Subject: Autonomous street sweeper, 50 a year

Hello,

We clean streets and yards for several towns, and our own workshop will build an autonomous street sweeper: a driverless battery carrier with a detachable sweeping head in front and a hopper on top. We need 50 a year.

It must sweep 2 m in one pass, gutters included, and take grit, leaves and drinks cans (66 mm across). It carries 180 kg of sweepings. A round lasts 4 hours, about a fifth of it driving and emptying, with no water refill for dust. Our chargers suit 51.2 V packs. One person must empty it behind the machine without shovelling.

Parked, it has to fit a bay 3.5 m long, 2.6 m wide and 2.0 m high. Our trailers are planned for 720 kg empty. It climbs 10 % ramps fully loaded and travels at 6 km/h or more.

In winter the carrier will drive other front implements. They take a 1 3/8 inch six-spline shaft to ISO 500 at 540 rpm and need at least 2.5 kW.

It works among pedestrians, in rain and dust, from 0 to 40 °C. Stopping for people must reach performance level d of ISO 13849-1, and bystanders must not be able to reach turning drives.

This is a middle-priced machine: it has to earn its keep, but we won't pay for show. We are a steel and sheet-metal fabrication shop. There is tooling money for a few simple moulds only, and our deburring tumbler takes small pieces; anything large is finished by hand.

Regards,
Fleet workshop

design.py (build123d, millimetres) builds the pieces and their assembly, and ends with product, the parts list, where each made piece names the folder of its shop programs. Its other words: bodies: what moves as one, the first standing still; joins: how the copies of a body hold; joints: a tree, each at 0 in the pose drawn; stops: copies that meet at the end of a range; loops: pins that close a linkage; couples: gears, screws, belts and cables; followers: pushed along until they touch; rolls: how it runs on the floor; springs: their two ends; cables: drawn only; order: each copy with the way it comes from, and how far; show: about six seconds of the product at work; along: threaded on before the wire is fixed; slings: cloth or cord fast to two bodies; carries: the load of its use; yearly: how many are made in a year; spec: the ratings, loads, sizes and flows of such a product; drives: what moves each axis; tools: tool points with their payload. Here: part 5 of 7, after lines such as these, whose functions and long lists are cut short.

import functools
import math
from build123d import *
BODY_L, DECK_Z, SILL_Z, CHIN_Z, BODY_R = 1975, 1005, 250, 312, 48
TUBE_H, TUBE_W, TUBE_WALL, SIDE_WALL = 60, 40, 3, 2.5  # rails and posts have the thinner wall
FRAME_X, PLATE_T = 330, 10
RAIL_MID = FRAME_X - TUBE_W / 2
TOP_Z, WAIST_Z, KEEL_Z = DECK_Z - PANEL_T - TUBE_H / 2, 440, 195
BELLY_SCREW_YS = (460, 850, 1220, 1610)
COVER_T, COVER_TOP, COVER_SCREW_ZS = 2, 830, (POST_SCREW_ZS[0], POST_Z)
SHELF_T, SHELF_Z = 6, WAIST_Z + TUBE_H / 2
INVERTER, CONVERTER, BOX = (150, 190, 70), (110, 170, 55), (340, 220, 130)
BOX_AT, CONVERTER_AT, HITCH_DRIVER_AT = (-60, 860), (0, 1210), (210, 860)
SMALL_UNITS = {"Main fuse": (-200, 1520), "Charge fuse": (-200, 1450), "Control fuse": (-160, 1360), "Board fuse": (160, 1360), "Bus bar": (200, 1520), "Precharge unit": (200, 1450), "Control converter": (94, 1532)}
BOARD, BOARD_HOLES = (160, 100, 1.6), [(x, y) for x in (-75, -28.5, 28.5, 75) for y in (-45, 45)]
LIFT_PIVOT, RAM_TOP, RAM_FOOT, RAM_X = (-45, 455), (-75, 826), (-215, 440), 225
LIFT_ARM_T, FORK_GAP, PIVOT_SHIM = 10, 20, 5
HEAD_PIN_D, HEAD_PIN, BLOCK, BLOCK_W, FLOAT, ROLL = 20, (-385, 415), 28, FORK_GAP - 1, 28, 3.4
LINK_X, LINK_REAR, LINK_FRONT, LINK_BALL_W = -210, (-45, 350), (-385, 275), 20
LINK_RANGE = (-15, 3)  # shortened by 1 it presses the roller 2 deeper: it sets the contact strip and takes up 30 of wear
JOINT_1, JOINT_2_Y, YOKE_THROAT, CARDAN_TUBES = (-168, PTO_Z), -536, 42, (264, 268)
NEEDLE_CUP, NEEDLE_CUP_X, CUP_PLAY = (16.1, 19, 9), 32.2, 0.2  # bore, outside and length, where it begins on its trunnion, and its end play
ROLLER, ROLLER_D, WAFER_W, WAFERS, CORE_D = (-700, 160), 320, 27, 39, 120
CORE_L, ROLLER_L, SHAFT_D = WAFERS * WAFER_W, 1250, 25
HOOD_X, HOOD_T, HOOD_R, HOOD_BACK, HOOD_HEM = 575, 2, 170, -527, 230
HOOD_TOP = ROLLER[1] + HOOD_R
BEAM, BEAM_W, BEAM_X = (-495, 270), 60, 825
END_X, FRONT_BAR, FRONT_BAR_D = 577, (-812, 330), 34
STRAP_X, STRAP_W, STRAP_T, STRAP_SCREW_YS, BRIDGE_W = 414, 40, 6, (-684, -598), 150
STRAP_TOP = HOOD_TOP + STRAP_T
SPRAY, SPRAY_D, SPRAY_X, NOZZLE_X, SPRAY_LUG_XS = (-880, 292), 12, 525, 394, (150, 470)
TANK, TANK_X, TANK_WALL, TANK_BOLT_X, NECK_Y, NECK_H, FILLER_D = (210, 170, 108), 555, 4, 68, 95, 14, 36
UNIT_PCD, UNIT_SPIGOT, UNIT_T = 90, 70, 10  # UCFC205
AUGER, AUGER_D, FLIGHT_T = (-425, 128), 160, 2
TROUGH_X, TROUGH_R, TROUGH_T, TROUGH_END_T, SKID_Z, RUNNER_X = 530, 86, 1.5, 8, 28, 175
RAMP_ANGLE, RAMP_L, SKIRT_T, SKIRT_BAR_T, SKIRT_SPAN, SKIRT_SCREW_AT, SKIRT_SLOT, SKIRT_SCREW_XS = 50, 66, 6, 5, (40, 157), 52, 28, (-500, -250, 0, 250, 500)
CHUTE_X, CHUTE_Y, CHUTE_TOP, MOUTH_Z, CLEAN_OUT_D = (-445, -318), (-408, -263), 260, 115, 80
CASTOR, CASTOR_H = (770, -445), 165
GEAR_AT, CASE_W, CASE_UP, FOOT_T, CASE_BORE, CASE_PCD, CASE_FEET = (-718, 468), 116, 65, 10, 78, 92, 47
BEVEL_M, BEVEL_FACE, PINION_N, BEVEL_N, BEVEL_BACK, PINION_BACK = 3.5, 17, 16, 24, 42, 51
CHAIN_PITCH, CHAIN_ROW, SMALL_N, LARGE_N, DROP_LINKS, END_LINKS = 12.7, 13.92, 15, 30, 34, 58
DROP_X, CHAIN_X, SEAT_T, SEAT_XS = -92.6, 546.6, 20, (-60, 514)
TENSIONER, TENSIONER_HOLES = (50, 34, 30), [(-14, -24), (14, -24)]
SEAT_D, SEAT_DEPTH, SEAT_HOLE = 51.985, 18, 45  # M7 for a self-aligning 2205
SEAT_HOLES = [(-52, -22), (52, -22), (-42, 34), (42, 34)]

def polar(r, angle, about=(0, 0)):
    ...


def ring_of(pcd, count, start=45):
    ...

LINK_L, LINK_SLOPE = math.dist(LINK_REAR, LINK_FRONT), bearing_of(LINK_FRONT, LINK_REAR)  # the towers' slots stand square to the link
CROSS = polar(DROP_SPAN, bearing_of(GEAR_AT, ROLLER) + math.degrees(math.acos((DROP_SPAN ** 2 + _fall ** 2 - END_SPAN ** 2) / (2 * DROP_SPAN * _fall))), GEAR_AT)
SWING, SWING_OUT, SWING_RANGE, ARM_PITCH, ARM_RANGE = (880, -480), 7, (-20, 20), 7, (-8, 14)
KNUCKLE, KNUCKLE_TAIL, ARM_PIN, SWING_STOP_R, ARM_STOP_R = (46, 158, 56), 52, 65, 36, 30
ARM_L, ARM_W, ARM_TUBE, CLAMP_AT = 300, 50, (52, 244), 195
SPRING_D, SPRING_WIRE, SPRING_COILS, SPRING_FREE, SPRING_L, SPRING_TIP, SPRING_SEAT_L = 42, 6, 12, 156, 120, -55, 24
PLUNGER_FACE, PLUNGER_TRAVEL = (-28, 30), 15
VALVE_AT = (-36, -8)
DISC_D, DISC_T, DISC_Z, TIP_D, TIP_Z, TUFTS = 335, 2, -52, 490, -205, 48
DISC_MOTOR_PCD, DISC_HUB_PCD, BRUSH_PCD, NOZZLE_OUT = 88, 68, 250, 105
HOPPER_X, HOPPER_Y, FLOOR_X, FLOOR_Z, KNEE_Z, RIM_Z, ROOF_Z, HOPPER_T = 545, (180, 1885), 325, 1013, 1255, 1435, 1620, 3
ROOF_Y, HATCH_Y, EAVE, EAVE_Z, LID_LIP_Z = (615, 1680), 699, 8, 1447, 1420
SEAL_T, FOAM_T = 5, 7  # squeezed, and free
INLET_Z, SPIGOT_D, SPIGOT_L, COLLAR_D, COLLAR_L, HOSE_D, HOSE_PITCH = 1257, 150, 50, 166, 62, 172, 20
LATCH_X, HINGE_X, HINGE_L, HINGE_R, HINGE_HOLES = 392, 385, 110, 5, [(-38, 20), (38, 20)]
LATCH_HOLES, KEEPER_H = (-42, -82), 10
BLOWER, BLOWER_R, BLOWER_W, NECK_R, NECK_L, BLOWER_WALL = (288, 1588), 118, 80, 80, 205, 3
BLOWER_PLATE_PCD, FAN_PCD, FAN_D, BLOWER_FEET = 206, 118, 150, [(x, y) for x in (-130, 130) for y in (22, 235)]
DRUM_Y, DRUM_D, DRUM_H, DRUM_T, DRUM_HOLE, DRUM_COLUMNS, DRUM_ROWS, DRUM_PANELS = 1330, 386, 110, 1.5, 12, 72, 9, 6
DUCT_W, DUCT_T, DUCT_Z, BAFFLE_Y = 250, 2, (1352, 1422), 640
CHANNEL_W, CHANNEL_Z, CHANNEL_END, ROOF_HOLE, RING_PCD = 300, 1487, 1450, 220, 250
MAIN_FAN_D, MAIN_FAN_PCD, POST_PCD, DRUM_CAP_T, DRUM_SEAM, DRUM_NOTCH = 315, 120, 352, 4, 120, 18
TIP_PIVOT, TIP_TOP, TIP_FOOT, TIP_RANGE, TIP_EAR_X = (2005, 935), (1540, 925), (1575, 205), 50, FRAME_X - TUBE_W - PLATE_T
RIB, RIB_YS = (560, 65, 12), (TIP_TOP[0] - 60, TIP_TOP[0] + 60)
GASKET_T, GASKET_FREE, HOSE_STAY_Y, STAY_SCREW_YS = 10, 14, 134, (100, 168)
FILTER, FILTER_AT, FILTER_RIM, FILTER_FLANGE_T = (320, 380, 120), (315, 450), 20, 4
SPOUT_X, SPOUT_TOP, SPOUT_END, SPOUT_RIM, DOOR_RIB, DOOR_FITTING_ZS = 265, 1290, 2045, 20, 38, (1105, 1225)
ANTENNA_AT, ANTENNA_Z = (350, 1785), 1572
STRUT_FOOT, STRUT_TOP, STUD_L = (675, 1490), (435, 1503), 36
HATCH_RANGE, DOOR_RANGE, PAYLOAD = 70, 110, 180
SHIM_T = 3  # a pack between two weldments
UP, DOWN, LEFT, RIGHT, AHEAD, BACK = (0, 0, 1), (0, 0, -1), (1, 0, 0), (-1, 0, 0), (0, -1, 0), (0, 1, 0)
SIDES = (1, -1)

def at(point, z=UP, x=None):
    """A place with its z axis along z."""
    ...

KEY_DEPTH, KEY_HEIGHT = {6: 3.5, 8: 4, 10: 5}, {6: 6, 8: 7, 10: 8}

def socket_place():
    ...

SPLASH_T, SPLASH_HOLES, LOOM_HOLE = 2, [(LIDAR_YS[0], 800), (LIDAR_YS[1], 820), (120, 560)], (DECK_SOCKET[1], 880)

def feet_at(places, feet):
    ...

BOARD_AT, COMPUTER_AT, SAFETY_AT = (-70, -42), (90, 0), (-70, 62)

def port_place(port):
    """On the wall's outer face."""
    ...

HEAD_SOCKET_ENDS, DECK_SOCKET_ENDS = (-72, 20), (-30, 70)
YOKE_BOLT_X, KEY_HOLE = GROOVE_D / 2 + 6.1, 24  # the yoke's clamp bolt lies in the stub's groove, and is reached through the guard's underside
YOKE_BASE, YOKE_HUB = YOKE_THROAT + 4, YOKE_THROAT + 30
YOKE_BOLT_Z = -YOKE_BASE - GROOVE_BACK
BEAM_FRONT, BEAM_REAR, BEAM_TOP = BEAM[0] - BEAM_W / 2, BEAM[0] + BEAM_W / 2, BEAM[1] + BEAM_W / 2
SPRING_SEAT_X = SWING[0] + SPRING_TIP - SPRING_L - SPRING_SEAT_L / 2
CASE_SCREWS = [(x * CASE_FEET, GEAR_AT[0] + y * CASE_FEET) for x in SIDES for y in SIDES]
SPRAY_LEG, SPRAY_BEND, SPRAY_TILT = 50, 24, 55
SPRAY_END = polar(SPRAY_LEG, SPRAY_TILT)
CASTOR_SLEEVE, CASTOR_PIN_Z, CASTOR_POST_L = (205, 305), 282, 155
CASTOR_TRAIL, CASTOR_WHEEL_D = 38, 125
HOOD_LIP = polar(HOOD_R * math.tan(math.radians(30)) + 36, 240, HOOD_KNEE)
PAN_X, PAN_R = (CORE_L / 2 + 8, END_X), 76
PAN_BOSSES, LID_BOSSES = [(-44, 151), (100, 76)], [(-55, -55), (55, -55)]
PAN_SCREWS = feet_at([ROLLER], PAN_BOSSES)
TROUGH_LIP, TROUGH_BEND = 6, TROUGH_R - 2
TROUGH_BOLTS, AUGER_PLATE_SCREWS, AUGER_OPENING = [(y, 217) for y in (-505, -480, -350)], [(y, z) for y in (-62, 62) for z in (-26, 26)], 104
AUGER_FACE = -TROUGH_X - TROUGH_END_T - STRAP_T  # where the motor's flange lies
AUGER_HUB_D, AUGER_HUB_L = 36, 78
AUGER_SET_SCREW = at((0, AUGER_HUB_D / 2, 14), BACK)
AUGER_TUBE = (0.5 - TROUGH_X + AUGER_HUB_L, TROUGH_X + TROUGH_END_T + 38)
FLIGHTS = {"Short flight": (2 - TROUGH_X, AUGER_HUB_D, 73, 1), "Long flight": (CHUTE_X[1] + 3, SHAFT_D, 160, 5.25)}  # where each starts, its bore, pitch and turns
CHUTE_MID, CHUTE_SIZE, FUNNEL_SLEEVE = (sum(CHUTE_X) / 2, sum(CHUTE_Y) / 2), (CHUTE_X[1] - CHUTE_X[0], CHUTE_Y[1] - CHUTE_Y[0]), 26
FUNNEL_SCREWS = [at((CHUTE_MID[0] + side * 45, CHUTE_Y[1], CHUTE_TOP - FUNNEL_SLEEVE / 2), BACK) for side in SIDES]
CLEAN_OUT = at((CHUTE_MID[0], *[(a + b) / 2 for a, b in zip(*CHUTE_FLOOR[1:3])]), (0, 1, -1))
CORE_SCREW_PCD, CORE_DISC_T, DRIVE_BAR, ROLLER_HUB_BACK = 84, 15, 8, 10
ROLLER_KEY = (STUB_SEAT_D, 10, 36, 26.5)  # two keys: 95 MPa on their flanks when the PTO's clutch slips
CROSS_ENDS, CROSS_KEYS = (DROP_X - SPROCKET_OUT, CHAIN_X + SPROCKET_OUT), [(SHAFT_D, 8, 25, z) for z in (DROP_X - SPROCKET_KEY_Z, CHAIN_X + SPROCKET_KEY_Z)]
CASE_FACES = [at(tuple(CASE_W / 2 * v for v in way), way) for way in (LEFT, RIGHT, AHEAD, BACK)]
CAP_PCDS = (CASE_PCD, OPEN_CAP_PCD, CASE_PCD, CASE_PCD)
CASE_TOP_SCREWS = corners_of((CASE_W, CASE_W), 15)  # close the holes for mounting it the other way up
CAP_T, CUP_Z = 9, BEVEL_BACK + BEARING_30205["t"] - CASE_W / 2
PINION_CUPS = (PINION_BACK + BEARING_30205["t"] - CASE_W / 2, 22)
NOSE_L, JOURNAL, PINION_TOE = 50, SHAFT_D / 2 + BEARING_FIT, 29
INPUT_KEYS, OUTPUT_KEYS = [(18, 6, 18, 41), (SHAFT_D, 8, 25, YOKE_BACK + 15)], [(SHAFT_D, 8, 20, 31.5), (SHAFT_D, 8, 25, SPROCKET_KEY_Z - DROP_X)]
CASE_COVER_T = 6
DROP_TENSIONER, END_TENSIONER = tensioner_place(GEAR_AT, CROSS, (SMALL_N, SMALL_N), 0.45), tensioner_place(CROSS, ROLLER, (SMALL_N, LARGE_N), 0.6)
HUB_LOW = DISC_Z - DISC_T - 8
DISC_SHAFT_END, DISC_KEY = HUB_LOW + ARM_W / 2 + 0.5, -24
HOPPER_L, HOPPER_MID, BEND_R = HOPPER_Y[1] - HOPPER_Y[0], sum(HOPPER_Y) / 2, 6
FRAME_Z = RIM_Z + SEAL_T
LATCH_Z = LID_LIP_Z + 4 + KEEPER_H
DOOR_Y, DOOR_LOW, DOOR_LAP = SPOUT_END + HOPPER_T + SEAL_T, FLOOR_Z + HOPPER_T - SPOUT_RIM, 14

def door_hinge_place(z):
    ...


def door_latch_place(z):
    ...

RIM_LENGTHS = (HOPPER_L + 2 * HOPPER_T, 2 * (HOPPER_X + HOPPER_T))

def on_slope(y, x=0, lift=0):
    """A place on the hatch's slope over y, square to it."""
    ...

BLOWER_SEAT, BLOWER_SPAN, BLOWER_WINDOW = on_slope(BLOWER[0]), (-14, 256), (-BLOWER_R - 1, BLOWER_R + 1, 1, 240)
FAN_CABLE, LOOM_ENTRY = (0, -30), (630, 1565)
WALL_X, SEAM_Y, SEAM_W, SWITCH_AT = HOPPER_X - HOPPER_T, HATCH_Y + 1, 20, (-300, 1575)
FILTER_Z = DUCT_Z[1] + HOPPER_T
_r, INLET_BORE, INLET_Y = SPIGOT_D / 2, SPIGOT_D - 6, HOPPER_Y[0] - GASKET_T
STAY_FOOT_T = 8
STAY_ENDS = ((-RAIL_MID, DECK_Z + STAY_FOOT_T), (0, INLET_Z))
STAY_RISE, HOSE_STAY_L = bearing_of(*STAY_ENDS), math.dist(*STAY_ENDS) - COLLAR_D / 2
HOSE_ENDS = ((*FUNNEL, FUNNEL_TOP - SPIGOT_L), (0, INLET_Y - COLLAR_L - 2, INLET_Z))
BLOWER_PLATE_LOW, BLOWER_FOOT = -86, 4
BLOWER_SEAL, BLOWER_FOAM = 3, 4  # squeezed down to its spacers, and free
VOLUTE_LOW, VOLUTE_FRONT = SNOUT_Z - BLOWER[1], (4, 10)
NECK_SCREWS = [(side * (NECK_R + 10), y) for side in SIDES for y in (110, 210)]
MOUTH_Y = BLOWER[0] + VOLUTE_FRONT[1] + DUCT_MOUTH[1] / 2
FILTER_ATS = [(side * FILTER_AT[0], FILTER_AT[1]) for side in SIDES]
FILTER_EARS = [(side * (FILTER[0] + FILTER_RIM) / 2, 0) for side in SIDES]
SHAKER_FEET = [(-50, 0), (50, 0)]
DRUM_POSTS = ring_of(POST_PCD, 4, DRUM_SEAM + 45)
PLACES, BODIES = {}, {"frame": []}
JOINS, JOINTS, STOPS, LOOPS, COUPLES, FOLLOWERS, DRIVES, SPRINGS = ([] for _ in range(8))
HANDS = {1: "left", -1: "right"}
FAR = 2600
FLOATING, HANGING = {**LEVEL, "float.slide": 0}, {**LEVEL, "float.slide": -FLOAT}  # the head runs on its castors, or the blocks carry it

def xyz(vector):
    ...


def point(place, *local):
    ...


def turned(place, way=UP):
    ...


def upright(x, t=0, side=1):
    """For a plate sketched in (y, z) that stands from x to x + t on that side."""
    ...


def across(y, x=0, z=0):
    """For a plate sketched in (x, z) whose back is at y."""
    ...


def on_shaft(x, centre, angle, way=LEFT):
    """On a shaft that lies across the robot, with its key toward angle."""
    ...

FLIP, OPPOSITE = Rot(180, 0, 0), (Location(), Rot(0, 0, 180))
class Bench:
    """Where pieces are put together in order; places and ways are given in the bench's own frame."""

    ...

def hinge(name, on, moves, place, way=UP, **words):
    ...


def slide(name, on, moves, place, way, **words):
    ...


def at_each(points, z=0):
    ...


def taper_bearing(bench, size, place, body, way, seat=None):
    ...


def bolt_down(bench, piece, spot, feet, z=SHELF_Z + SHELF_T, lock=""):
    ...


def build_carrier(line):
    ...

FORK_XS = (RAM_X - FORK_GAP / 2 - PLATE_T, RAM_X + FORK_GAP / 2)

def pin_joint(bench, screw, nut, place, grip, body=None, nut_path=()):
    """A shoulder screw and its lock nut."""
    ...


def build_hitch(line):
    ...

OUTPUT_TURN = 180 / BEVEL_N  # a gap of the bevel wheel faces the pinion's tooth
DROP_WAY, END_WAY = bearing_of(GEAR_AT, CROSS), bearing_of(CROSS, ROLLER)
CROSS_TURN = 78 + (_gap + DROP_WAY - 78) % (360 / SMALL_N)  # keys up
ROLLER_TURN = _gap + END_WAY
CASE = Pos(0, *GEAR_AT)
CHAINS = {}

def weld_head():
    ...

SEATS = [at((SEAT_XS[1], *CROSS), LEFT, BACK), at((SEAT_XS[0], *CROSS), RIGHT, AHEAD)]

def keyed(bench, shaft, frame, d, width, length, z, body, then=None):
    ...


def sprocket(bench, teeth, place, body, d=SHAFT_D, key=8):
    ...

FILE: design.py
def build_gearbox():
    bench, output, nose = Bench("head"), Bench("gearbox output", on_shaft(0, GEAR_AT, OUTPUT_TURN, RIGHT)), Bench("head", at((0, *GEAR_AT), BACK, LEFT))
    bench.fit("Gear case", CASE)
    shaft = output.fit("Output shaft")
    for turn in OPPOSITE:
        keyed(output, shaft, turn, *OUTPUT_KEYS[0], None)
    wheel = output.fit("Bevel wheel")
    left, right, front, rear = (CASE * face for face in CASE_FACES)
    # The bearings come apart: each cone is pressed on the shaft, and each cup into its cap while that lies on the press.
    caps = {"Open cap": Bench("head", right), "Blind cap": Bench("head", left)}
    for (piece, press), end in zip(caps.items(), (Location(), FLIP)):
        cap, ring = press.fit(piece), end * Pos(0, 0, CASE_W / 2 + CUP_Z) * FLIP
        output.fit("Bearing 30205 cone", ring, turned(end), press=shaft)
        press.fit("Bearing 30205 cup", press.frame.inverse() * output.frame * ring, DOWN, press=cap)
        if piece == "Open cap":
            press.fit("Output seal", Pos(0, 0, 4), press=cap)
    bench.take("blind cap", caps["Blind cap"], LEFT)
    bench.take("output shaft", output, RIGHT)
    bench.take("open cap", caps["Open cap"], RIGHT)
    bench.drive("Case cover", [front])
    face = Pos(0, 0, CASE_W / 2)
    sleeve = nose.fit("Cartridge", face)
    cones = [taper_bearing(nose, 30205, face * place, "gearbox input", way, sleeve)[1] for place, way in ((Pos(0, 0, PINION_CUPS[0]) * FLIP, DOWN), (Pos(0, 0, PINION_CUPS[1]), UP))]
    nose.fit("Input seal", face * Pos(0, 0, NOSE_L - 8), press=sleeve)
    spindle = nose.fit("Input shaft", body="gearbox input", press=cones)
    for key, then in zip(INPUT_KEYS, ((0, 0, -900), None)):
        keyed(nose, spindle, Location(), *key, "gearbox input", then)
    pinion = nose.fit("Bevel pinion", way=DOWN, body="gearbox input", press=spindle)
    nose.drive("Large washer M5", [Pos(0, 0, PINION_TOE) * FLIP], body="gearbox input")
    nose.drive("Cap screw M5x12", [Pos(0, 0, PINION_TOE - 2) * FLIP], body="gearbox input")
    bench.take("input shaft", nose, BACK)
    for side, pcd in zip((left, right, front, rear), CAP_PCDS):
        bench.drive("Cap screw M6x16", [side * p for p in at_each(ring_of(pcd, 4), CASE_COVER_T if side is front else CAP_T - 2)])
    bench.drive("Breather plug", [CASE * Pos(0, 0, CASE_UP)])
    bench.drive("Button screw M8x8", [CASE * p for p in at_each(CASE_TOP_SCREWS, CASE_UP)])
    keyed(bench, shaft, output.frame, *OUTPUT_KEYS[1], "gearbox output")
    hinge("gearbox input", "head", "gearbox input", CASE, BACK)
    hinge("gearbox output", "head", "gearbox output", CASE, LEFT)
    COUPLES.append({"follows": "gearbox output", "drive": "gearbox input", "ratio": PINION_N / BEVEL_N, "between": [wheel, pinion]})
    return bench


def fit_tensioner(bench, place, wall_side, wall):
    """Screwed on through the wall of its chain's case."""
    way, far = Vector(wall_side), TENSIONER[2] / 2 + wall
    bench.fit("Chain tensioner", place, turned(place, tuple(-way)))
    bench.drive("Button screw M5x12", [place * at(Vector(*p) + way * far, wall_side) for p in TENSIONER_HOLES])


def build_roller():
    bench = Bench("roller", on_shaft(0, ROLLER, ROLLER_TURN))
    core = bench.fit("Core tube", Pos(0, 0, 4 - CORE_L / 2))
    discs = [bench.fit("Core disc", Pos(0, 0, end * (CORE_L - CORE_DISC_T) / 2 - CORE_DISC_T / 2), (0, 0, end), weld=core) for end in SIDES]
    ends = (Pos(0, 0, CORE_L / 2), FLIP * Pos(0, 0, CORE_L / 2))
    stubs = [bench.drive("Roller stub", [end], weld=disc)[0] for end, disc in zip(ends, discs)]
    bench.fit("Drive bar", Pos((CORE_D + DRIVE_BAR) / 2, 0, 0), LEFT, weld=core)
    for turn in OPPOSITE:
        keyed(bench, stubs[0], ends[0] * turn, *ROLLER_KEY, None)
    for k in range(WAFERS):
        bench.fit("Wafer", Pos(0, 0, k * WAFER_W - CORE_L / 2), far=ROLLER_L)
    for place in ends:
        bench.drive("Retainer", [place])
        bench.drive("Button screw M6x12", [place * p for p in at_each(ring_of(CORE_SCREW_PCD, 3, 60), 3)])
    pan = bench.frame.inverse() * at((PAN_X[0], *ROLLER), LEFT, BACK)
    inserts = Bench("head", bench.frame * pan)
    deep = HOOD_X - HOOD_T - PAN_X[0]
    inserts.drive("Insert M5", at_each(PAN_BOSSES + LID_BOSSES, deep), press=inserts.fit("Chain pan"))
    fit_tensioner(inserts, inserts.frame.inverse() * upright(PAN_X[0] + 2.5 + TENSIONER[2] / 2) * END_TENSIONER, DOWN, 2.5)
    bench.take("chain pan", inserts)
    CHAINS["roller"] = sprocket(bench, LARGE_N, Pos(0, 0, CHAIN_X), None, *ROLLER_KEY[:2])
    bench.fit("Pan lid", pan * Pos(0, 0, deep), body="head")
    bench.drive("Button screw M5x10", [pan * p for p in at_each(LID_BOSSES, deep + HOOD_T)], body="head")
    hinge("roller", "head", "roller", Pos(0, *ROLLER), LEFT)  # its underside runs to the rear and throws the sweepings up the ramp
    return bench


def build_hood():
    bench = Bench("head")
    hood = bench.fit("Hood")
    for side in SIDES:
        bench.fit("Hood end", upright(HOOD_X - HOOD_T, HOOD_T, side), (side, 0, 0), weld=hood)
    bench.drive("Lip strip", [at((0, *polar(-11, 240, HOOD_LIP)), (0, *polar(1, 150)), LEFT)], glue=hood)
    return bench


RAMP = at((0, AUGER[0] - TROUGH_R - TROUGH_T, AUGER[1] + TROUGH_LIP - 4), (0, *polar(1, RAMP_ANGLE - 90)), LEFT) * Pos(0, TROUGH_T * math.tan(math.radians(RAMP_ANGLE)))
AUGER_MOTOR = at((AUGER_FACE, *AUGER), RIGHT, BACK)


def fit_auger(bench):
    """The screw is lowered into the trough, and the motor's shaft enters its hub from outside."""
    drive, screw = Bench("head", AUGER_MOTOR), Bench("auger", at((0, *AUGER), LEFT, BACK))
    tube = screw.fit("Auger tube", Pos(0, 0, AUGER_TUBE[0]))
    hub = screw.fit("Auger hub", Pos(0, 0, AUGER_TUBE[0] - AUGER_HUB_L), DOWN, weld=tube)
    for (piece, (start, *_)), core, way in zip(FLIGHTS.items(), (hub, tube), (DOWN, UP)):
        screw.fit(piece, Pos(0, 0, start), way, weld=core)
    bench.take("screw", screw)
    drive.fit("Auger plate", Pos(0, 0, -STRAP_T))
    motor = drive.put([drive.lay("Disc motor"), drive.lay("Disc motor shaft", body="auger")])
    drive.drive("Button screw M6x16", [p * FLIP for p in at_each(ring_of(DISC_MOTOR_PCD, 4), -STRAP_T)])
    keyed(drive, motor[1], Location(), 20, 6, 20, DISC_KEY, "auger")
    bench.take("auger drive", drive, RIGHT)
    bench.drive("Set screw M6x8", [screw.frame * Pos(0, 0, AUGER_TUBE[0] - AUGER_HUB_L) * AUGER_SET_SCREW], body="auger")
    hinge("auger", "head", "auger", Pos(0, *AUGER), LEFT)
    DRIVES.append({"joint": "auger", "by": motor, "rated": 6, "peak": 12, "speed": 720})  # it backs off by half a turn when it stalls


def build_trough():
    bench = Bench("head")
    trough = bench.fit("Trough", Pos(0, *AUGER))
    ramp = bench.fit("Ramp", RAMP, AHEAD, weld=trough)
    for side in SIDES:
        bench.fit(f"Trough {HANDS[side]} end", upright(TROUGH_X, TROUGH_END_T, side), (side, 0, 0), weld=[trough, ramp])
        bench.fit("Runner", upright(RUNNER_X, STRAP_T, side), DOWN, weld=trough)
    walls = [bench.fit("Chute side", upright(x), BACK, weld=trough) for x in (CHUTE_X[0], CHUTE_X[1] - TROUGH_T)]
    back = bench.fit("Chute back", way=BACK, weld=[trough, *walls])
    bench.drive("Clinch nut M6", [p * Pos(0, 0, -TROUGH_T) * FLIP for p in FUNNEL_SCREWS], press=back)
    bench.fit("Chute front", across(CHUTE_Y[0] + TROUGH_T), AHEAD, weld=walls)
    bench.drive("Skirt", [RAMP * Pos(0, 0, TROUGH_T)], 5, [(0, 0, -900)])
    bench.drive("Skirt bar", [RAMP * Pos(0, 0, TROUGH_T + SKIRT_T)], 5, [(0, 0, -900)])
    bench.drive("Button screw M6x16", [RAMP * Pos(x, SKIRT_SCREW_AT) * FLIP for x in SKIRT_SCREW_XS])
    bench.drive("Clean-out plug", [CLEAN_OUT])
    fit_auger(bench)
    bench.drive("Cap screw M6x12", [at((AUGER_FACE, *p), RIGHT) for p in feet_at([AUGER], AUGER_PLATE_SCREWS)])
    fit_flange_unit(bench, at((TROUGH_X + TROUGH_END_T, *AUGER), LEFT), "auger")
    return bench


def fit_flange_unit(bench, unit, body):
    out = Vector(turned(unit))
    bench.put([bench.lay("Flange unit", unit), bench.lay("Flange unit ring", unit, body)], tuple(out))
    bench.drive("Cap screw M10x20", [unit * p for p in at_each(ring_of(UNIT_PCD, 4), UNIT_T)])
    bench.drive("Set screw M6x5", [unit * at((SHAFT_D / 2 + 5, 0, 29), LEFT)], 20, [tuple(out * 900)], body=body)


def fit_chains(bench, seats):
    shaft_frame, spindle = on_shaft(0, CROSS, CROSS_TURN), Bench("cross shaft")
    shaft = spindle.fit("Cross shaft", shaft_frame)
    for where, place, seat in zip((spindle, bench), SEATS, seats):  # the shaft goes in with its left bearing on, and the right one follows
        ring = place * Pos(0, 0, SEAT_T - SEAT_DEPTH)
        where.put([where.lay("Bearing 2205 outer", ring, "head", press=seat), where.lay("Bearing 2205 inner", ring, "cross shaft", press=shaft)], turned(place))
        if where is spindle:
            bench.take("cross shaft", spindle, LEFT)
    for place in SEATS:
        bench.drive("Shaft spacer", [place * Pos(0, 0, SEAT_T)], body="cross shaft")
    back = at((SEAT_XS[0] - SEAT_T - 3, *CROSS), LEFT, BACK)
    plate = Bench("head")
    plate.fit("Drop plate", back)
    fit_tensioner(plate, upright(back.position.X - TENSIONER[2] / 2) * DROP_TENSIONER, UP, 3)
    bench.take("drop plate", plate, [(-50, 0, 0), (0, 0, 900)])
    for key in CROSS_KEYS:
        keyed(bench, shaft, shaft_frame, *key, "cross shaft")
    first = [sprocket(bench, SMALL_N, on_shaft(DROP_X, centre, turn, RIGHT), body) for centre, turn, body in ((CROSS, CROSS_TURN, "cross shaft"), (GEAR_AT, OUTPUT_TURN, "gearbox output"))]
    second = sprocket(bench, SMALL_N, on_shaft(CHAIN_X, CROSS, CROSS_TURN), "cross shaft")
    drop, end = (bench.put([bench.lay(piece, place)], in_place="wound")[0] for piece, place in (("Drop chain", on_shaft(DROP_X - CHAIN_ROW, GEAR_AT, DROP_WAY)), ("End chain", on_shaft(CHAIN_X, CROSS, END_WAY))))
    bench.fit("Drop cover", back, [(-50, 0, 0), (0, 0, 900)])
    bench.drive("Cap screw M5x20", [back * Pos(*p, -6) * FLIP for p in SEAT_HOLES[:2]])
    cap = SEATS[0] * Pos(0, 0, SEAT_T)
    bench.fit("Chain cap", cap)
    bench.drive("Cap screw M5x20", [cap * p for p in at_each(SEAT_HOLES[1:3], 6)])
    hinge("cross shaft", "head", "cross shaft", Pos(0, *CROSS), LEFT)
    COUPLES.append({"follows": "cross shaft", "drive": "gearbox output", "between": first, "belt": drop})
    COUPLES.append({"follows": "roller", "drive": "cross shaft", "between": [CHAINS["roller"], second], "belt": end})


def swing_place(side):
    return Pos(side * SWING[0], SWING[1], BEAM[1]) * Rot(0, 0, side * SWING_OUT)


def arm_place(side):
    return swing_place(side) * Pos(0, -ARM_PIN, 0) * Rot(ARM_PITCH, 0, 0)


def build_arm(side):
    hand = HANDS[side]
    swing, body, spin = f"{hand} swing", f"{hand} arm", f"{hand} disc"
    bench, arm, disc = Bench(swing, swing_place(side)), Bench(body, arm_place(side)), Bench(spin, arm_place(side) * Pos(0, -ARM_L, 0))
    w, _, h = KNUCKLE
    knuckle = bench.fit("Knuckle")
    for s in SIDES:
        bench.drive("Bush 20", [at((0, 0, s * h / 2), (0, 0, s))], press=knuckle)
        bench.drive("Bush 16", [at((s * w / 2, -ARM_PIN, 0), (s, 0, 0))], press=knuckle)
    tube = arm.fit("Arm tube", at((0, -ARM_TUBE[0], 0), AHEAD, LEFT))
    cheeks = [arm.fit("Arm cheek", upright(ARM_W / 2, 5, s), (s, 0, 0), weld=tube) for s in SIDES]
    seat = Pos(0, -ARM_L, -ARM_W / 2)
    arm.fit("Motor plate", seat * Pos(0, 0, -STRAP_T), DOWN, weld=tube)
    motor = arm.put([arm.lay("Disc motor", seat), arm.lay("Disc motor shaft", seat, spin)])
    arm.drive("Cap screw M6x16", [seat * p * FLIP for p in at_each(ring_of(DISC_MOTOR_PCD, 4), -STRAP_T)])
    keyed(arm, motor[1], seat, 20, 6, 20, DISC_KEY, spin)
    arm.drive("Disc nozzle", [seat * Pos(0, -NOZZLE_OUT, 0)])
    arm.drive("Rivet nut M6", [Pos(0, -CLAMP_AT, ARM_W / 2)], crimp=tube)
    arm.drive("Hose clamp", [Pos(0, -CLAMP_AT, ARM_W / 2)])
    arm.drive("Cap screw M6x45", [Pos(0, -CLAMP_AT, ARM_W / 2 + 30)])
    disc.fit("Disc hub")
    disc.fit("Disc plate", Pos(0, 0, DISC_Z))
    disc.drive("Cap screw M6x10", at_each(ring_of(DISC_HUB_PCD, 4), DISC_Z))
    disc.fit("Disc brush", Pos(0, 0, DISC_Z - DISC_T), DOWN)
    disc.drive("Button screw M6x16", at_each(ring_of(BRUSH_PCD, 4, 20), DISC_Z))
    arm.take(spin, disc, DOWN)
    arm.drive("Large washer M8", [Pos(0, -ARM_L, HUB_LOW) * FLIP], body=spin)
    arm.drive("Cap screw M8x16", [Pos(0, -ARM_L, HUB_LOW - 2) * FLIP], body=spin)
    bench.take(body, arm, AHEAD)
    pin_joint(bench, "Shoulder screw 16x60", "Lock nut M12", at((-side * (ARM_W / 2 + 5), -ARM_PIN, 0), (-side, 0, 0)), ARM_W + 10, body)
    stop = [bench.drive("Cap screw M6x12", [at((s * w / 2, -ARM_PIN - ARM_STOP_R, 0), (s, 0, 0))])[0] for s in SIDES]
    hinge(swing, "head", swing, bench.frame, (0, 0, side), range=SWING_RANGE)
    # The arm's weight presses the bristles on the road with 45 N; it sinks to its stop as they wear, in a gutter, and when the head is raised.
    hinge(body, swing, body, arm.frame, RIGHT, range=ARM_RANGE, holds_by="load", after={"lift": 15, **HANGING})
    hinge(spin, body, spin, disc.frame, (0, 0, -side))
    STOPS.extend({"joint": body, "at": end, "between": [cheeks[0], stop[0]]} for end in ARM_RANGE)
    DRIVES.append({"joint": spin, "by": motor, "rated": 6, "peak": 12, "speed": 720})
    return bench, knuckle

def fit_arm(bench, side):
    swing, frame, fork = f"{HANDS[side]} swing", swing_place(side), Pos(side * SWING[0], SWING[1], BEAM_TOP + PLATE_T)
    out, plunger, floor = (side, 0, 0), f"{HANDS[side]} plunger", BEAM_TOP - BEAM_W
    tip, heel = ([side * (SWING[0] + SPRING_TIP - e), *BEAM] for e in (0, SPRING_L))
    bench.fit("Spring seat", Pos(side * SPRING_SEAT_X, BEAM[0], floor + TUBE_WALL), out)
    bench.drive("Hex bolt M10x20", [at((side * SPRING_SEAT_X, BEAM[0], floor), DOWN)])
    SPRINGS.append({"copy": bench.fit("Swing spring", at(heel, out), out), "from": ["head", heel], "to": [plunger, tip]})
    pusher = bench.fit("Plunger", at((side * SWING[0], SWING[1], BEAM[1]), (0, 0, side), out), out, body=plunger)
    arm, knuckle = build_arm(side)
    bench.take(swing, arm, out)
    pin_joint(bench, "Shoulder screw 20x80", "Lock nut M16", fork, BEAM_W + 2 * PLATE_T)
    stops = [bench.drive("Cap screw M12x20", [frame * at((0, SWING_STOP_R, s * KNUCKLE[2] / 2), (0, 0, s))], body=swing)[0] for s in SIDES]
    STOPS.extend({"joint": swing, "at": end, "between": [stops[0], f"Fork plate-{2 - side}"]} for end in SWING_RANGE)
    slide(plunger, "head", plunger, Pos(*tip), out, range=[-PLUNGER_TRAVEL, 0])
    FOLLOWERS.append({"joint": plunger, "between": [pusher, knuckle], "toward": 1})
    valve = valve_place(side)
    bench.put([bench.lay("Valve", valve), bench.lay("Valve fitting", valve)])


def valve_place(side):
    return at((side * (SWING[0] + VALVE_AT[0]), SWING[1] + VALVE_AT[1], BEAM_TOP + PLATE_T), UP, (side, 0, 0))


def tank_place(side):
    return Pos(side * TANK_X, BEAM_FRONT, BEAM_TOP)


def fit_castor(bench, side):
    """Each carries 65 kg of the floating head."""
    name, x, y = f"{HANDS[side]} castor", side * CASTOR[0], CASTOR[1]
    foot, leg = Pos(x, y, CASTOR_H), Bench("head")
    wheel = foot * at((0, CASTOR_TRAIL, CASTOR_WHEEL_D / 2 - CASTOR_H), LEFT)
    leg.fit("Castor post", foot)
    leg.put([leg.lay("Castor head", foot), leg.lay("Castor fork", foot, f"{name} fork"), leg.lay("Castor wheel", wheel, f"{name} wheel")], DOWN)
    bench.take(name, leg, DOWN)
    bench.drive("Cap screw M8x50", [at((x - side * 20, y, CASTOR_PIN_Z), (-side, 0, 0))], 55, [(0, 900, 0)])
    bench.drive("Lock nut M8", [at((x + side * 20, y, CASTOR_PIN_Z), (side, 0, 0))], 12, [(0, 900, 0)])
    hinge(f"{name} swivel", "head", f"{name} fork", foot)
    hinge(f"{name} wheel", f"{name} fork", f"{name} wheel", wheel)


def fit_cardan(bench):
    """A bought shaft: two yokes, two crosses and the sliding tubes, which overlap by half in work and are 30 short of solid at full lift. Its joints work at 29 degrees, with a quarter of their rated torque."""
    upper, lower = Vector(0, *JOINT_1), Vector(0, JOINT_2_Y, GEAR_AT[1])
    along = (lower - upper).normalized()
    square = tuple(along.cross(Vector(LEFT)))
    yokes, outer, inner = (at(upper, AHEAD, LEFT), at(lower, BACK, LEFT)), at(upper, -along, square), at(lower, along, square)
    cups = {body: at(lower + (side * NEEDLE_CUP_X, 0, 0), (side, 0, 0)) for side, body in zip(SIDES, ("gearbox input", "floating cup"))}
    bench.put([bench.lay("PTO yoke", yokes[0], "PTO"), bench.lay("Cross", outer, "upper cross"), bench.lay("Outer tube", outer, "outer tube"), bench.lay("Cardan bell", outer, "outer tube"),
               bench.lay("Inner tube", inner, "inner tube"),
               bench.lay("Cardan boot", inner, "inner tube"), bench.lay("Cross", inner, "lower cross"), bench.lay("Gearbox yoke", yokes[1], "gearbox input"),
               *[bench.lay("Needle cup", place, body) for body, place in cups.items()]], [(0, 34, 0), (0, 0, 900)])
    bench.drive("Set screw M8x10", [yokes[1] * at((SHAFT_D / 2 - KEY_DEPTH[8] + KEY_HEIGHT[8] + 10, 0, 13 - YOKE_HUB), LEFT)], 30, [(0, 0, 900)], body="gearbox input")
    hinge("upper cross", "PTO", "upper cross", Pos(upper), LEFT)
    hinge("upper yoke", "upper cross", "outer tube", outer, LEFT)
    slide("cardan slide", "outer tube", "inner tube", inner, UP)
    hinge("lower yoke", "inner tube", "lower cross", inner, LEFT)
    # Both cups carry the torque; one locates the cross, and the other floats along its trunnion.
    slide("cup float", "gearbox input", "floating cup", cups["floating cup"], UP)
    LOOPS.extend({"between": ["lower cross", body], "at": point(place, 0, 0, NEEDLE_CUP[2] / 2), "axis": LEFT} for body, place in cups.items())


LINK_BALLS = {"frame": at((LINK_X, *LINK_REAR), LEFT), "head": at((LINK_X, *LINK_FRONT), LEFT)}


def pin_link(line, body, aside):
    place = LINK_BALLS[body]
    line.drive("Shoulder screw 16x30", [place * Pos(0, 0, LINK_BALL_W / 2)], 55, [*aside, (0, 0, -900)], body=body)
    line.drive("Lock nut M12", [place * Pos(0, 0, -LINK_BALL_W / 2 - PLATE_T) * FLIP], 22, [*aside, (0, 0, -900)], body=body)


def fit_pitch_link(line):
    way = (0, *polar(1, LINK_SLOPE))
    rear, front = at((LINK_X, *LINK_REAR), tuple(-Vector(way)), LEFT), at((LINK_X, *LINK_FRONT), way, LEFT)
    link = line.put([line.lay("Pitch link", rear, "pitch link"), line.lay("Pitch link end", front, "pitch link end"), *[line.lay("Link ball", place, body) for body, place in LINK_BALLS.items()]], DOWN)
    pin_link(line, "frame", [])
    JOINTS.append({"name": "pitch link", "type": "ball", "on": "frame", "moves": "pitch link", "at": point(rear), "axis": turned(rear), "slack": True})
    slide("brush pressure", "pitch link", "pitch link end", rear, UP, range=LINK_RANGE, holds_by=link[:2], after={"lift": 15, "PTO": 0, "float.slide": -FLOAT, "float.turn": 0})
    LOOPS.append({"between": ["pitch link end", "head"], "at": point(front), "axis": LEFT, "type": "ball"})


def build_head(line):
    bench, (weldment, seats) = Bench("head"), weld_head()
    slot = at((0, *HEAD_PIN), (0, *polar(1, LINK_SLOPE + 90)), LEFT)
    in_tower, right = {"type": "turn-slide", "axis": turned(slot), "about": turned(slot, BACK)}, Pos(-RAM_X, 0, 0) * slot
    hinge("pitch", "lift", "left block", slot, RIGHT)
    JOINTS.append({"name": "float", "on": "left block", "moves": "head", "at": point(slot), **in_tower, "range": {"slide": [-FLOAT, FLOAT], "turn": [-ROLL, ROLL]},
                   "holds_by": "load", "after": {"lift": 15, "PTO": 0, **FLOATING}})
    # The right block runs in its own tower as the head rolls, and stays square on its pin, along which it has end play.
    JOINTS.append({"name": "right block", "on": "head", "moves": "right block", "at": point(right), **in_tower})
    LOOPS.extend({"between": ["right block", "lift"], "at": point(right, end * BLOCK_W / 2, 0, 0), "type": "slot", "along": LEFT} for end in SIDES)
    bench.take("head frame", weldment)
    bench.fit("Gear foot", Pos(0, GEAR_AT[0], STRAP_TOP))
    bench.take("gearbox", build_gearbox())
    bench.drive("Button screw M8x35", [at((*p, HOOD_TOP), DOWN) for p in CASE_SCREWS])
    for side in SIDES:
        bench.fit("Spray nozzle", Pos(side * NOZZLE_X, *SPRAY), DOWN, snap="Spray bar-1")
        bench.drive("Bar fitting", [at((side * SPRAY_X, *polar(SPRAY_LEG, SPRAY_TILT, SPRAY)), (0, *SPRAY_END))], press="Spray bar-1")  # held by its collet and sealed by its O-ring
    bench.take("hood", build_hood(), DOWN)
    bench.drive("Button screw M6x8", [at((side * STRAP_X, y, HOOD_TOP - HOOD_T), DOWN) for side in SIDES for y in STRAP_SCREW_YS])
    bench.take("roller", build_roller(), DOWN)
    bench.drive("Button screw M5x10", [at((HOOD_X, *p), LEFT) for p in PAN_SCREWS])
    for side in SIDES:
        fit_flange_unit(bench, at((side * (END_X + PLATE_T), *ROLLER), (side, 0, 0)), "roller")
    fit_chains(bench, seats)
    bench.take("trough", build_trough(), DOWN)
    for side in SIDES:  # as many shims as fill the gap between the two weldments
        for spot in TROUGH_BOLTS:
            seat = at((side * (TROUGH_X + TROUGH_END_T), *spot), (side, 0, 0))
            bench.fit("Shim pack 10", seat, BACK)
            bench.drive("Washer M10", [seat * Pos(0, 0, SHIM_T + PLATE_T)])
            bench.drive("Hex bolt M10x25", [seat * Pos(0, 0, SHIM_T + PLATE_T + 2)])
    bench.fit("Funnel", Pos(*CHUTE_MID, CHUTE_TOP))
    bench.drive("Washer M6", [p * Pos(0, 0, 3) for p in FUNNEL_SCREWS])
    bench.drive("Cap screw M6x12", [p * Pos(0, 0, 4.6) for p in FUNNEL_SCREWS])
    for side in SIDES:
        fit_castor(bench, side)
        tank = bench.fit("Tank", tank_place(side))
        bolts = [tank_place(side) * Pos(s * TANK_BOLT_X, BEAM_W / 2, TANK[2]) for s in SIDES]
        bench.drive("Large washer M6", bolts)
        bench.drive("Cap screw M6x130", [p * Pos(0, 0, 3) for p in bolts])
        bench.drive("Tank cap", [tank_place(side) * Pos(0, NECK_Y, TANK[2] + NECK_H)], snap=tank)
        fit_arm(bench, side)
    fit_cardan(bench)
    blocks = [bench.fit("Tower block", Pos(side * RAM_X, 0, 0) * slot * at((-BLOCK_W / 2, 0, 0), LEFT), (side, 0, 0), 40, f"{HANDS[side]} block") for side in SIDES]
    fit_pitch_link(line)
    line.take("head", bench, AHEAD)
    line.drive("Cap screw M12x50", [at((0, *JOINT_1), AHEAD, LEFT) * at((YOKE_BOLT_X, -26, YOKE_BOLT_Z), AHEAD)], body="PTO")
    for side in SIDES:
        line.drive("Shoulder screw 20x40", [at((side * FORK_XS[0], *HEAD_PIN), (-side, 0, 0))], 65, [(0, 0, 900)], body="lift")
        line.drive("Lock nut M16", [at((side * (FORK_XS[1] + PLATE_T), *HEAD_PIN), (side, 0, 0))], 23, [(0, 0, 900)], body="lift")
    STOPS.extend({"joint": "float.slide", "at": end * FLOAT, "between": ["Tower-1", blocks[0]]} for end in SIDES)
    pin_link(line, "head", [(0, 75, -20)])


# ---------------------------------------------------------------- hopper
STRUT_X, DRUM = WALL_X - STUD_L - 6, Pos(0, DRUM_Y, ROOF_Z)


def weld_tub():
    jig = Bench("hopper")
    tub = jig.fit("Tub")
    ends = [jig.fit("Tub front", across(HOPPER_Y[0] + HOPPER_T), weld=tub), jig.fit("Tub rear", across(HOPPER_Y[1]), weld=tub)]
    spout = jig.fit("Spout", way=BACK, weld=[tub, ends[1]])
    top = jig.fit("Spout roof", Pos(0, 0, SPOUT_TOP - HOPPER_T), BACK, weld=[spout, ends[1]])
    mouth = jig.fit("Spout flange", across(SPOUT_END + HOPPER_T), BACK, weld=[spout, top])
    ribs = [jig.fit("Floor rib", across(y + RIB[2] / 2, 0, FLOOR_Z), DOWN, weld=tub) for y in RIB_YS]
    for side in SIDES:
        jig.fit("Floor lug", upright(FORK_GAP / 2, PLATE_T, side), DOWN, weld=[tub, *ribs])
        for y in RIB_YS:
            jig.fit("Gusset", at((0, y + 3 * side, 0), (0, -side, 0), (side, 0, 0)), weld=tub)
        jig.fit("Spout gusset", upright(DUCT_W / 2 - HOPPER_T, HOPPER_T, side), BACK, weld=[top, ends[1]])
        lug = jig.fit("Tip lug", upright(SPOUT_X, PLATE_T, side), (side, 0, 0), weld=[spout, ends[1]])
        jig.drive("Short bush 20", [at((side * (SPOUT_X + PLATE_T), *TIP_PIVOT), (side, 0, 0))], press=lug)
    air = Bench("hopper")
    duct = air.fit("Duct", Pos(0, HOPPER_MID, 0))
    deck = air.fit("Filter deck", Pos(0, 0, DUCT_Z[1]), weld=duct)
    cover = air.fit("Duct cover", Pos(0, 0, DUCT_Z[1]), weld=[duct, deck])
    baffle = air.fit("Baffle", Pos(0, BAFFLE_Y, DUCT_Z[0]), DOWN, weld=duct)
    air.drive("Clinch nut M6", [p * FLIP for p in at_each(feet_at(FILTER_ATS, FILTER_EARS), DUCT_Z[1])], press=deck)
    jig.take("duct", air)
    JOINS.extend([[duct, end, "weld"] for end in ends] + [[deck, wall, "weld"] for wall in (tub, ends[0])])
    bulkhead, rims = jig.fit("Roof bulkhead", across(SEAM_Y + HOPPER_T), weld=deck), []
    for piece, under, spot, inward in [("Rim side", tub, (side * RIM_LENGTHS[1] / 2, HOPPER_MID), (-side, 0, 0)) for side in SIDES] + [("Rim end", ends[k], (0, HOPPER_MID - end * RIM_LENGTHS[0] / 2), (0, end, 0)) for k, end in enumerate(SIDES)]:
        rims.append(jig.fit(piece, at((*spot, RIM_Z), tuple(Vector(inward).cross(Vector(DOWN))), inward), tuple(-Vector(inward)), weld=under))
    walls = [jig.fit("Roof side", upright(WALL_X, HOPPER_T, side), weld=[rim, bulkhead]) for side, rim in zip(SIDES, rims)]
    channel = jig.fit("Channel", weld=bulkhead)
    prop = jig.fit("Channel end", across(CHANNEL_END + HOPPER_T), weld=[channel, cover])
    lid = Bench("hopper")
    roof = lid.fit("Roof", weld=[*walls, bulkhead, rims[3], channel, prop])
    lid.drive("Clinch nut M6", [DRUM * p * FLIP for p in at_each(ring_of(RING_PCD, 4), -HOPPER_T)], press=roof)
    jig.take("roof", lid)
    for side in SIDES:
        jig.fit("Strut ear", upright(STRUT_X + 6, PLATE_T, side), [(0, -20, 0), (0, 0, 900)], weld=[deck, bulkhead])
        jig.fit("Antenna shelf", Pos(side * ANTENNA_AT[0], 0, 0), weld=roof)
    jig.drive("Drum post", [DRUM * p for p in at_each(DRUM_POSTS)], weld=roof)
    jig.fit("Drum", DRUM * Rot(0, 0, DRUM_SEAM), weld=roof)
    jig.fit("Drum ring", DRUM, weld=roof)
    jig.fit("Baffle liner", across(BAFFLE_Y, 0, DUCT_Z[0]), [(0, -180, 0), (0, 0, -30), (FILTER_AT[0], 0, 0), (0, 0, 900)], glue=baffle)
    jig.fit("Seam seal", across(SEAM_Y), AHEAD, glue=bulkhead)
    jig.fit("Door seal", across(SPOUT_END + HOPPER_T + FOAM_T), BACK, glue=mouth)
    jig.fit("Snout seal", Pos(0, MOUTH_Y, FILTER_Z), glue=deck)
    for side in SIDES:
        jig.drive("Antenna", [Pos(side * ANTENNA_AT[0], ANTENNA_AT[1], ANTENNA_Z)])
        jig.drive("Panel nut M20", [Pos(side * ANTENNA_AT[0], ANTENNA_AT[1], ANTENNA_Z - HOPPER_T) * FLIP], 12, [(side * 900, 0, 0)])
    return jig


def weld_volute():
    jig, seat = Bench("hatch"), BLOWER_SEAT * Pos(0, 0, BLOWER_SEAL)
    wrap = jig.fit("Volute", Pos(0, *BLOWER))
    jig.fit("Volute front", across(BLOWER[0] + VOLUTE_FRONT[1], 0, BLOWER[1]), AHEAD, weld=wrap)
    back = jig.fit("Volute back", across(BLOWER[0] + BLOWER_W, 0, BLOWER[1]), BACK, weld=wrap)
    foot = jig.fit("Blower foot", seat, DOWN, weld=[wrap, back])
    jig.fit("Scroll", Pos(0, *BLOWER), DOWN, glue=back)
    jig.drive("Blower pad", [seat * Pos(0, 0, BLOWER_FOOT)], glue=foot)
    jig.fit("Blower neck", Pos(0, *BLOWER))
    jig.drive("Button screw M5x16", [seat * p for p in at_each(NECK_SCREWS, BLOWER_FOOT + 4)], 30, [(0, 0, 900)])
    jig.drive("Lock nut M5", [seat * p * FLIP for p in at_each(NECK_SCREWS)], 20, [(0, 900, 0)])
    return jig


def build_hatch():
    bench = Bench("hatch")
    hatch = bench.fit("Hatch")
    walls = [bench.fit(f"Hatch {HANDS[side]} side", upright(WALL_X, HOPPER_T, side), (side, 0, 0), weld=hatch) for side in SIDES]
    frame = bench.fit("Hatch frame", Pos(0, 0, FRAME_Z), DOWN, weld=[hatch, *walls])
    bench.fit("Hatch flange", across(SEAM_Y - SEAL_T), BACK, weld=[hatch, *walls])
    keepers = [bench.drive("Keeper", [across(HOPPER_Y[0] - EAVE, side * LATCH_X, LATCH_Z - KEEPER_H / 2 - 0.15)], weld=hatch)[0] for side in SIDES]
    for side, wall in zip(SIDES, walls):
        bench.drive("Strut stud", [at((side * WALL_X, *STRUT_TOP), (-side, 0, 0))], 60, [(0, 0, -900)], weld=wall)
    bench.drive("Clinch nut M6", [BLOWER_SEAT * p * FLIP for p in at_each(BLOWER_FEET, -HOPPER_T)], press=hatch)
    bench.fit("Hatch seal", Pos(0, 0, FRAME_Z - FOAM_T), DOWN, glue=frame)
    bench.drive("Hatch trim", [on_slope(HOPPER_Y[0] - EAVE)], glue=hatch)
    bench.drive("Grommet 20x3", [BLOWER_SEAT * Pos(*FAN_CABLE)])
    bench.drive("Grommet 35x3", [at((-HOPPER_X, *LOOM_ENTRY), RIGHT)])
    bench.drive("Hatch switch", [at((SWITCH_AT[0], SEAM_Y - SEAL_T, SWITCH_AT[1]), BACK)])
    bench.drive("Panel nut M22", [across(SEAM_Y - SEAL_T - HOPPER_T, *SWITCH_AT)], 60, [(0, 0, -900)])
    for side in SIDES:
        inward, strut, along = (-side, 0, 0), f"{HANDS[side]} strut", (0, STRUT_TOP[0] - STRUT_FOOT[0], STRUT_TOP[1] - STRUT_FOOT[1])
        top, foot = at((side * STRUT_X, *STRUT_TOP), tuple(-Vector(along)), LEFT), at((side * STRUT_X, *STRUT_FOOT), along, LEFT)
        bench.put([bench.lay("Gas strut", top, strut), bench.lay("Gas strut rod", foot, f"{strut} rod")], DOWN)
        bench.drive("Shoulder screw 8x12", [at((side * (STRUT_X - 6), *STRUT_TOP), inward)], 40, [(0, 0, -900)])
        hinge(f"{strut} swing", "hatch", strut, top, LEFT)
        slide(strut, strut, f"{strut} rod", top, UP)
        LOOPS.append({"between": [f"{strut} rod", "hopper"], "at": point(foot), "axis": LEFT})
    return bench, keepers


def fit_blower(line):
    fan, feet = Bench("hatch", across(BLOWER[0] + VOLUTE_FRONT[0], 0, BLOWER[1])), [BLOWER_SEAT * p for p in at_each(BLOWER_FEET)]
    line.drive("Blower seal", [BLOWER_SEAT], body="hatch", glue="Hatch-1")
    line.drive("Seal spacer", feet, body="hatch")
    line.take("blower housing", weld_volute())
    line.drive("Cap screw M6x16", [p * Pos(0, 0, BLOWER_SEAL + BLOWER_FOOT) for p in feet], body="hatch")
    fan.fit("Blower plate")
    motor = fan.put([fan.lay("Blower motor"), fan.lay("Blower wheel", body="blower")], DOWN)
    fan.drive("Cap screw M5x12", at_each(ring_of(FAN_PCD, 4), 4))
    line.take("blower", fan, AHEAD)
    line.drive("Button screw M5x10", [fan.frame * p for p in at_each(ring_of(BLOWER_PLATE_PCD, 4), 4)], body="hatch")
    hinge("blower", "hatch", "blower", fan.frame)
    DRIVES.append({"joint": "blower", "by": motor, "rated": 3.2, "peak": 4, "speed": 45000})


def fit_hinge(bench, place, body):
    bench.put([bench.lay("Hinge leaf", place), bench.lay("Hinge flap", place, body)], turned(place))
    bench.drive("Rivet 5x6", [place * Pos(x, y, 3) for x, y in HINGE_HOLES])
    bench.drive("Rivet 5x6", [place * Pos(x, -y, 3) for x, y in HINGE_HOLES], body=body)


def fit_latch(bench, name, place, keeper):
    lever = bench.put([bench.lay("Latch base", place), bench.lay("Latch lever", place, name)], turned(place))[1]
    bench.drive("Rivet 5x6", [place * Pos(e, 0, 3) for e in LATCH_HOLES])
    hinge(name, "hopper", name, place * Pos(-94, 0, 9), AHEAD, range=[0, LATCH_OPEN], holds_by=[lever, keeper])


LATCH_OPEN, DOOR_LATCHES = 60, ("lower door latch", "upper door latch")


def fit_main_fan(bench):
    fan = Bench("hopper", DRUM * Pos(0, 0, DRUM_H))
    bench.fit("Inlet ring", DRUM)
    bench.drive("Button screw M6x12", [DRUM * p for p in at_each(ring_of(RING_PCD, 4), 3)])
    bench.fit("Drum grommet", fan.frame * Rot(0, 0, DRUM_SEAM) * Pos(DRUM_D / 2, 0))
    fan.fit("Drum cap")
    motor = fan.put([fan.lay("Main fan motor"), fan.lay("Main fan wheel", body="main fan")], DOWN)
    fan.drive("Button screw M6x16", at_each(ring_of(MAIN_FAN_PCD, 4), DRUM_CAP_T))
    bench.take("main fan", fan)
    bench.drive("Button screw M6x16", [fan.frame * p for p in at_each(DRUM_POSTS, DRUM_CAP_T)])
    hinge("main fan", "hopper", "main fan", fan.frame)
    DRIVES.append({"joint": "main fan", "by": motor, "rated": 4, "peak": 5, "speed": 31200})


def tip_place(eye):
    return at((0, *eye), (0, TIP_TOP[0] - TIP_FOOT[0], TIP_TOP[1] - TIP_FOOT[1]), LEFT)


def mount_hopper(line, bench):
    """It is lowered with its ram hanging from it; the ram's foot is pinned from below."""
    top, foot, fork = tip_place(TIP_TOP), tip_place(TIP_FOOT), FORK_GAP / 2 + PLATE_T
    ram = bench.put([bench.lay("Tip ram", top, "tip ram"), bench.lay("Tip ram rod", foot, "tip ram rod")], turned(top, DOWN))
    pin_joint(bench, "Shoulder screw 16x40", "Lock nut M12", at((-fork, *TIP_TOP), RIGHT), 2 * fork)
    line.take("hopper", bench)
    for side in SIDES:
        line.fit("Thin shim pack 20", at((side * (TIP_EAR_X - SHIM_T), *TIP_PIVOT), (side, 0, 0)), BACK)
        line.drive("Shoulder screw 20x25", [at((side * SPOUT_X, *TIP_PIVOT), (-side, 0, 0))], 50, [(0, 900, 0)])
        line.drive("Lock nut M16", [at((side * (TIP_EAR_X + PLATE_T), *TIP_PIVOT), (side, 0, 0))], 25, [(0, 900, 0)])
    line.drive("Shoulder screw 16x40", [at((-fork, *TIP_FOOT), RIGHT)], 62, [(0, 0, -900)])
    line.drive("Lock nut M12", [at((fork, *TIP_FOOT), LEFT)], 22, [(0, 0, -900)])
    line.fit("Belly pan", way=DOWN)
    line.drive("Button screw M6x16", [at((side * RAIL_MID, y, KEEL_Z - TUBE_H / 2 - COVER_T), DOWN) for side in SIDES for y in BELLY_SCREW_YS])
    hinge("tip", "frame", "hopper", Pos(0, *TIP_PIVOT), RIGHT, range=[0, TIP_RANGE])
    hinge("tip ram swing", "hopper", "tip ram", Pos(top.position), LEFT)
    slide("tip ram", "tip ram", "tip ram rod", foot, DOWN, holds_by=ram)
    LOOPS.append({"between": ["tip ram rod", "frame"], "at": point(foot), "axis": LEFT})
    DRIVES.append({"joint": "tip", "by": ram, "rated": 3400, "peak": 3400, "speed": 1, "brake": True})


def fit_inlet(line):
    jig, seat = Bench("frame"), Pos(-RAIL_MID, 0, DECK_Z)
    rise, upper = ((x, 0, z) for x, z in (polar(1, STAY_RISE), polar(1, STAY_RISE + 90)))
    tube = jig.fit("Hose stay", at((STAY_ENDS[0][0], HOSE_STAY_Y, STAY_ENDS[0][1]), rise, upper))
    jig.fit("Stay foot", seat, DOWN, weld=tube)
    inlet = jig.fit("Inlet", across(INLET_Y, 0, INLET_Z), rise, weld=tube)
    jig.fit("Inlet seal", across(INLET_Y + GASKET_FREE, 0, INLET_Z), BACK, glue=inlet)
    line.take("hose stay", jig, AHEAD)
    for piece, z in (("Washer M6", STAY_FOOT_T), ("Cap screw M6x25", STAY_FOOT_T + 1.6)):
        line.drive(piece, [seat * Pos(0, y, z) for y in STAY_SCREW_YS], 40, [(-50, 0, 0), (0, -900, 0)])


def build_hopper(line):
    bench = Bench("hopper")
    bench.take("tub", weld_tub())
    fit_main_fan(bench)
    bar = FILTER_Z + FILTER_FLANGE_T
    bench.drive("Filter", at_each(FILTER_ATS, FILTER_Z))
    bench.fit("Shaker bar", Pos(0, FILTER_AT[1], bar))
    bench.drive("Cap screw M6x20", at_each(feet_at(FILTER_ATS, FILTER_EARS), bar + 8))
    bolt_down(bench, "Shaker", (0, FILTER_AT[1]), SHAKER_FEET, bar + 8)
    hatch, keepers = build_hatch()
    bench.take("hatch", hatch, [(0, -12, 4), (0, 0, FAR)])
    for side, keeper in zip(SIDES, keepers):
        fit_hinge(bench, Pos(side * HINGE_X, HATCH_Y, ROOF_Z), "hatch")
        bench.drive("Shoulder screw 8x12", [at((side * (STRUT_X - 6), *STRUT_FOOT), (-side, 0, 0))], STRUT_X - 90, [(0, -280, 0), (0, 0, 900)])
        fit_latch(bench, f"{HANDS[side]} hatch latch", at((side * LATCH_X, HOPPER_Y[0], LATCH_Z), AHEAD, UP), keeper)
    fit_blower(bench)
    door = Bench("door")
    leaf = door.fit("Door")
    door.fit("Door stile", upright(-SPOUT_X), BACK, weld=leaf)
    bench.take("door", door, BACK)
    for z, name in zip(DOOR_FITTING_ZS, DOOR_LATCHES):
        fit_hinge(bench, door_hinge_place(z), "door")
        fit_latch(bench, name, door_latch_place(z), leaf)
    hinge("hatch", "hopper", "hatch", Pos(0, HATCH_Y, ROOF_Z + HINGE_R), RIGHT, range=[0, HATCH_RANGE], holds_by=["Gas strut-1", "Gas strut rod-1"], after={f"{hand} hatch latch": LATCH_OPEN for hand in HANDS.values()})
    hinge("door", "hopper", "door", Pos(-SPOUT_X - HINGE_R, DOOR_Y, DOOR_FITTING_ZS[0]), UP, range=[0, DOOR_RANGE], holds_by="hand", after={name: LATCH_OPEN for name in DOOR_LATCHES})
    mount_hopper(line, bench)
    fit_inlet(line)
    line.fit("Hose band", at(Vector(HOSE_ENDS[0]) + (0, 0, 20), DOWN, RIGHT), body="head", clamp="Funnel-1")
    line.fit("Hose band", at(Vector(HOSE_ENDS[1]) - (0, 20, 0), BACK, DOWN), AHEAD, clamp="Inlet-1")
    line.fit("Hose", Pos(HOSE_ENDS[0]), (0, -1, 1), clamp=["Funnel-1", "Inlet-1"])


LINE = Bench("frame")
for stage in (build_carrier, build_hitch, build_head, build_hopper):
    stage(LINE)


def copies(piece, shape):
    return [place * shape for place in PLACES[piece]]


# ================================================================ cables and hoses
# Lugs, and the cable ties that hold each run to the frame and take its pull, are left out
CABLES, RED, BLUE = [], "red rubber", "blue rubber"
SHELF_TOP = SHELF_Z + SHELF_T
# Terminals of the output board, seven along each long edge
TERMINALS = {name: (19 * (k % 7 - 3), -42 if k < 7 else 42) for k, name in enumerate(
    ("right disc", "right pump", "right lamps", "CAN", "left lamps", "left pump", "left disc", "rear right wheel", "front right wheel", "auger", "supply", "stop", "front left wheel", "rear left wheel"))}


def cable(d, *corners, finish="black rubber"):
    """Straight runs with a bend at each corner; a name among the corners is the body that carries the next ones."""
    body, spots = "frame", []
    for corner in corners:
        if isinstance(corner, str):
            body = corner
        else:
            spots.append((body, Vector(*corner)))
    runs = [q - p for (_, p), (_, q) in zip(spots, spots[1:])]
    through = [[spots[0][0], xyz(spots[0][1]), xyz(runs[0].normalized())]]
    for k, ((body, p), a, b) in enumerate(zip(spots[1:], runs, runs[1:])):
        back = min(max(5 * d * math.tan(math.radians(a.get_angle(b) / 2)), 3 * d), a.length * (0.48 if k else 0.9), b.length * (0.48 if k < len(runs) - 2 else 0.9))
        through += [[body, xyz(p - a.normalized() * back), xyz(a.normalized())], [body, xyz(p + b.normalized() * back), xyz(b.normalized())]]
    CABLES.append({"d": d, "finish": finish, "through": through + [[spots[-1][0], xyz(spots[-1][1]), xyz(runs[-1].normalized())]]})


def lead(spot, z):
    """Up from a terminal to the height of its run."""
    return [spot, (*spot[:2], z)]


def on_unit(spot, high, dx=0, dy=0):
    return spot[0] + dx, spot[1] + dy, SHELF_TOP + high


def from_box(target, port, z):
    """From a terminal in the control box, out through a gland and up to z."""
    inner, outer = (point(Pos(*BOX_AT, SHELF_TOP) * port_place(port), 0, 0, e) for e in (-45, 70))
    inside = [inner] if target[2] < inner[2] - 30 and math.dist(inner[:2], target[:2]) < 50 else [(*target[:2], SHELF_TOP + BOX[2] - 14), inner]
    return [target, *inside, outer, (*outer[:2], z)]


def terminal(name):
    return on_unit(BOX_AT, 14 + BOARD[2] + 10, *(a + b for a, b in zip(BOARD_AT, TERMINALS[name])))


def stud(unit, k):
    return on_unit(SMALL_UNITS[unit], 46, 16 * k - 24)


def link(d, start, end, z, finish="black rubber"):
    cable(d, *lead(start, z), *lead(end, z)[::-1], finish=finish)


def on_deck_socket(pin, end):
    return point(socket_place(), *pin, DECK_SOCKET_ENDS[end])


def to_socket(pin, z):
    """From inside the frame, at the height z, through the splash panel and up to the deck socket."""
    (x, y, top), level = on_deck_socket(pin, 0), LOOM_HOLE[1] + pin[0]
    return [(-215 + pin[0], y, z), (-215 + pin[0], y, level), (x, y, level), (x, y, top)]


def from_plug(pin):
    """Back to the hopper's pivot, along its axis, which twists the loom and doesn't pull it, and up the rear wall."""
    (x, y, top), (u, v) = on_deck_socket(pin, 1), pin
    bend = (TIP_PIVOT[0] + 8 + u, TIP_PIVOT[1] + v)
    return [(x, y, top), (x, y, top + 60 + v), (x, bend[0], top + 60 + v), (x, *bend), "hopper", (-350 + u, *bend), (-350 + u, bend[0], FLOOR_Z + 60), (-350 + u, HOPPER_Y[1] + 26 + v, FLOOR_Z + 150)]


def round_corner(pin):
    """On to the hopper's right side."""
    u, v = pin
    return [*from_plug(pin), (-HOPPER_X - 30 - u, HOPPER_Y[1] + 26 + v, RIM_Z - 50), (-HOPPER_X - 30 - u, HOPPER_Y[1] - 60, RIM_Z + 40 + v)]


def into_hatch(pin):
    y, z = LOOM_ENTRY[0] - pin[1], LOOM_ENTRY[1] + pin[0]
    return [*round_corner(pin), (-HOPPER_X - 60, HATCH_Y + 40, z), "hatch", (-HOPPER_X - 60, y, z), (-HOPPER_X + 70, y, z)]


def lay_blower(d, start, z, pin, finish):
    """To the deck socket, and from its plug through the hatch's clean side to the motor."""
    cable(d, *lead(start, z), *to_socket(pin, z), finish=finish)
    hole = lambda lift: point(BLOWER_SEAT, FAN_CABLE[0] + pin[0], FAN_CABLE[1] + pin[1], lift)
    cable(d, *into_hatch(pin), (-170, 560 - pin[1], 1545 + pin[0]), (-170, 272 - pin[0] + 2 * pin[1], 1450), hole(-32), hole(18), (pin[0], BLOWER[0] - 4, BLOWER[1] - 51), finish=finish)
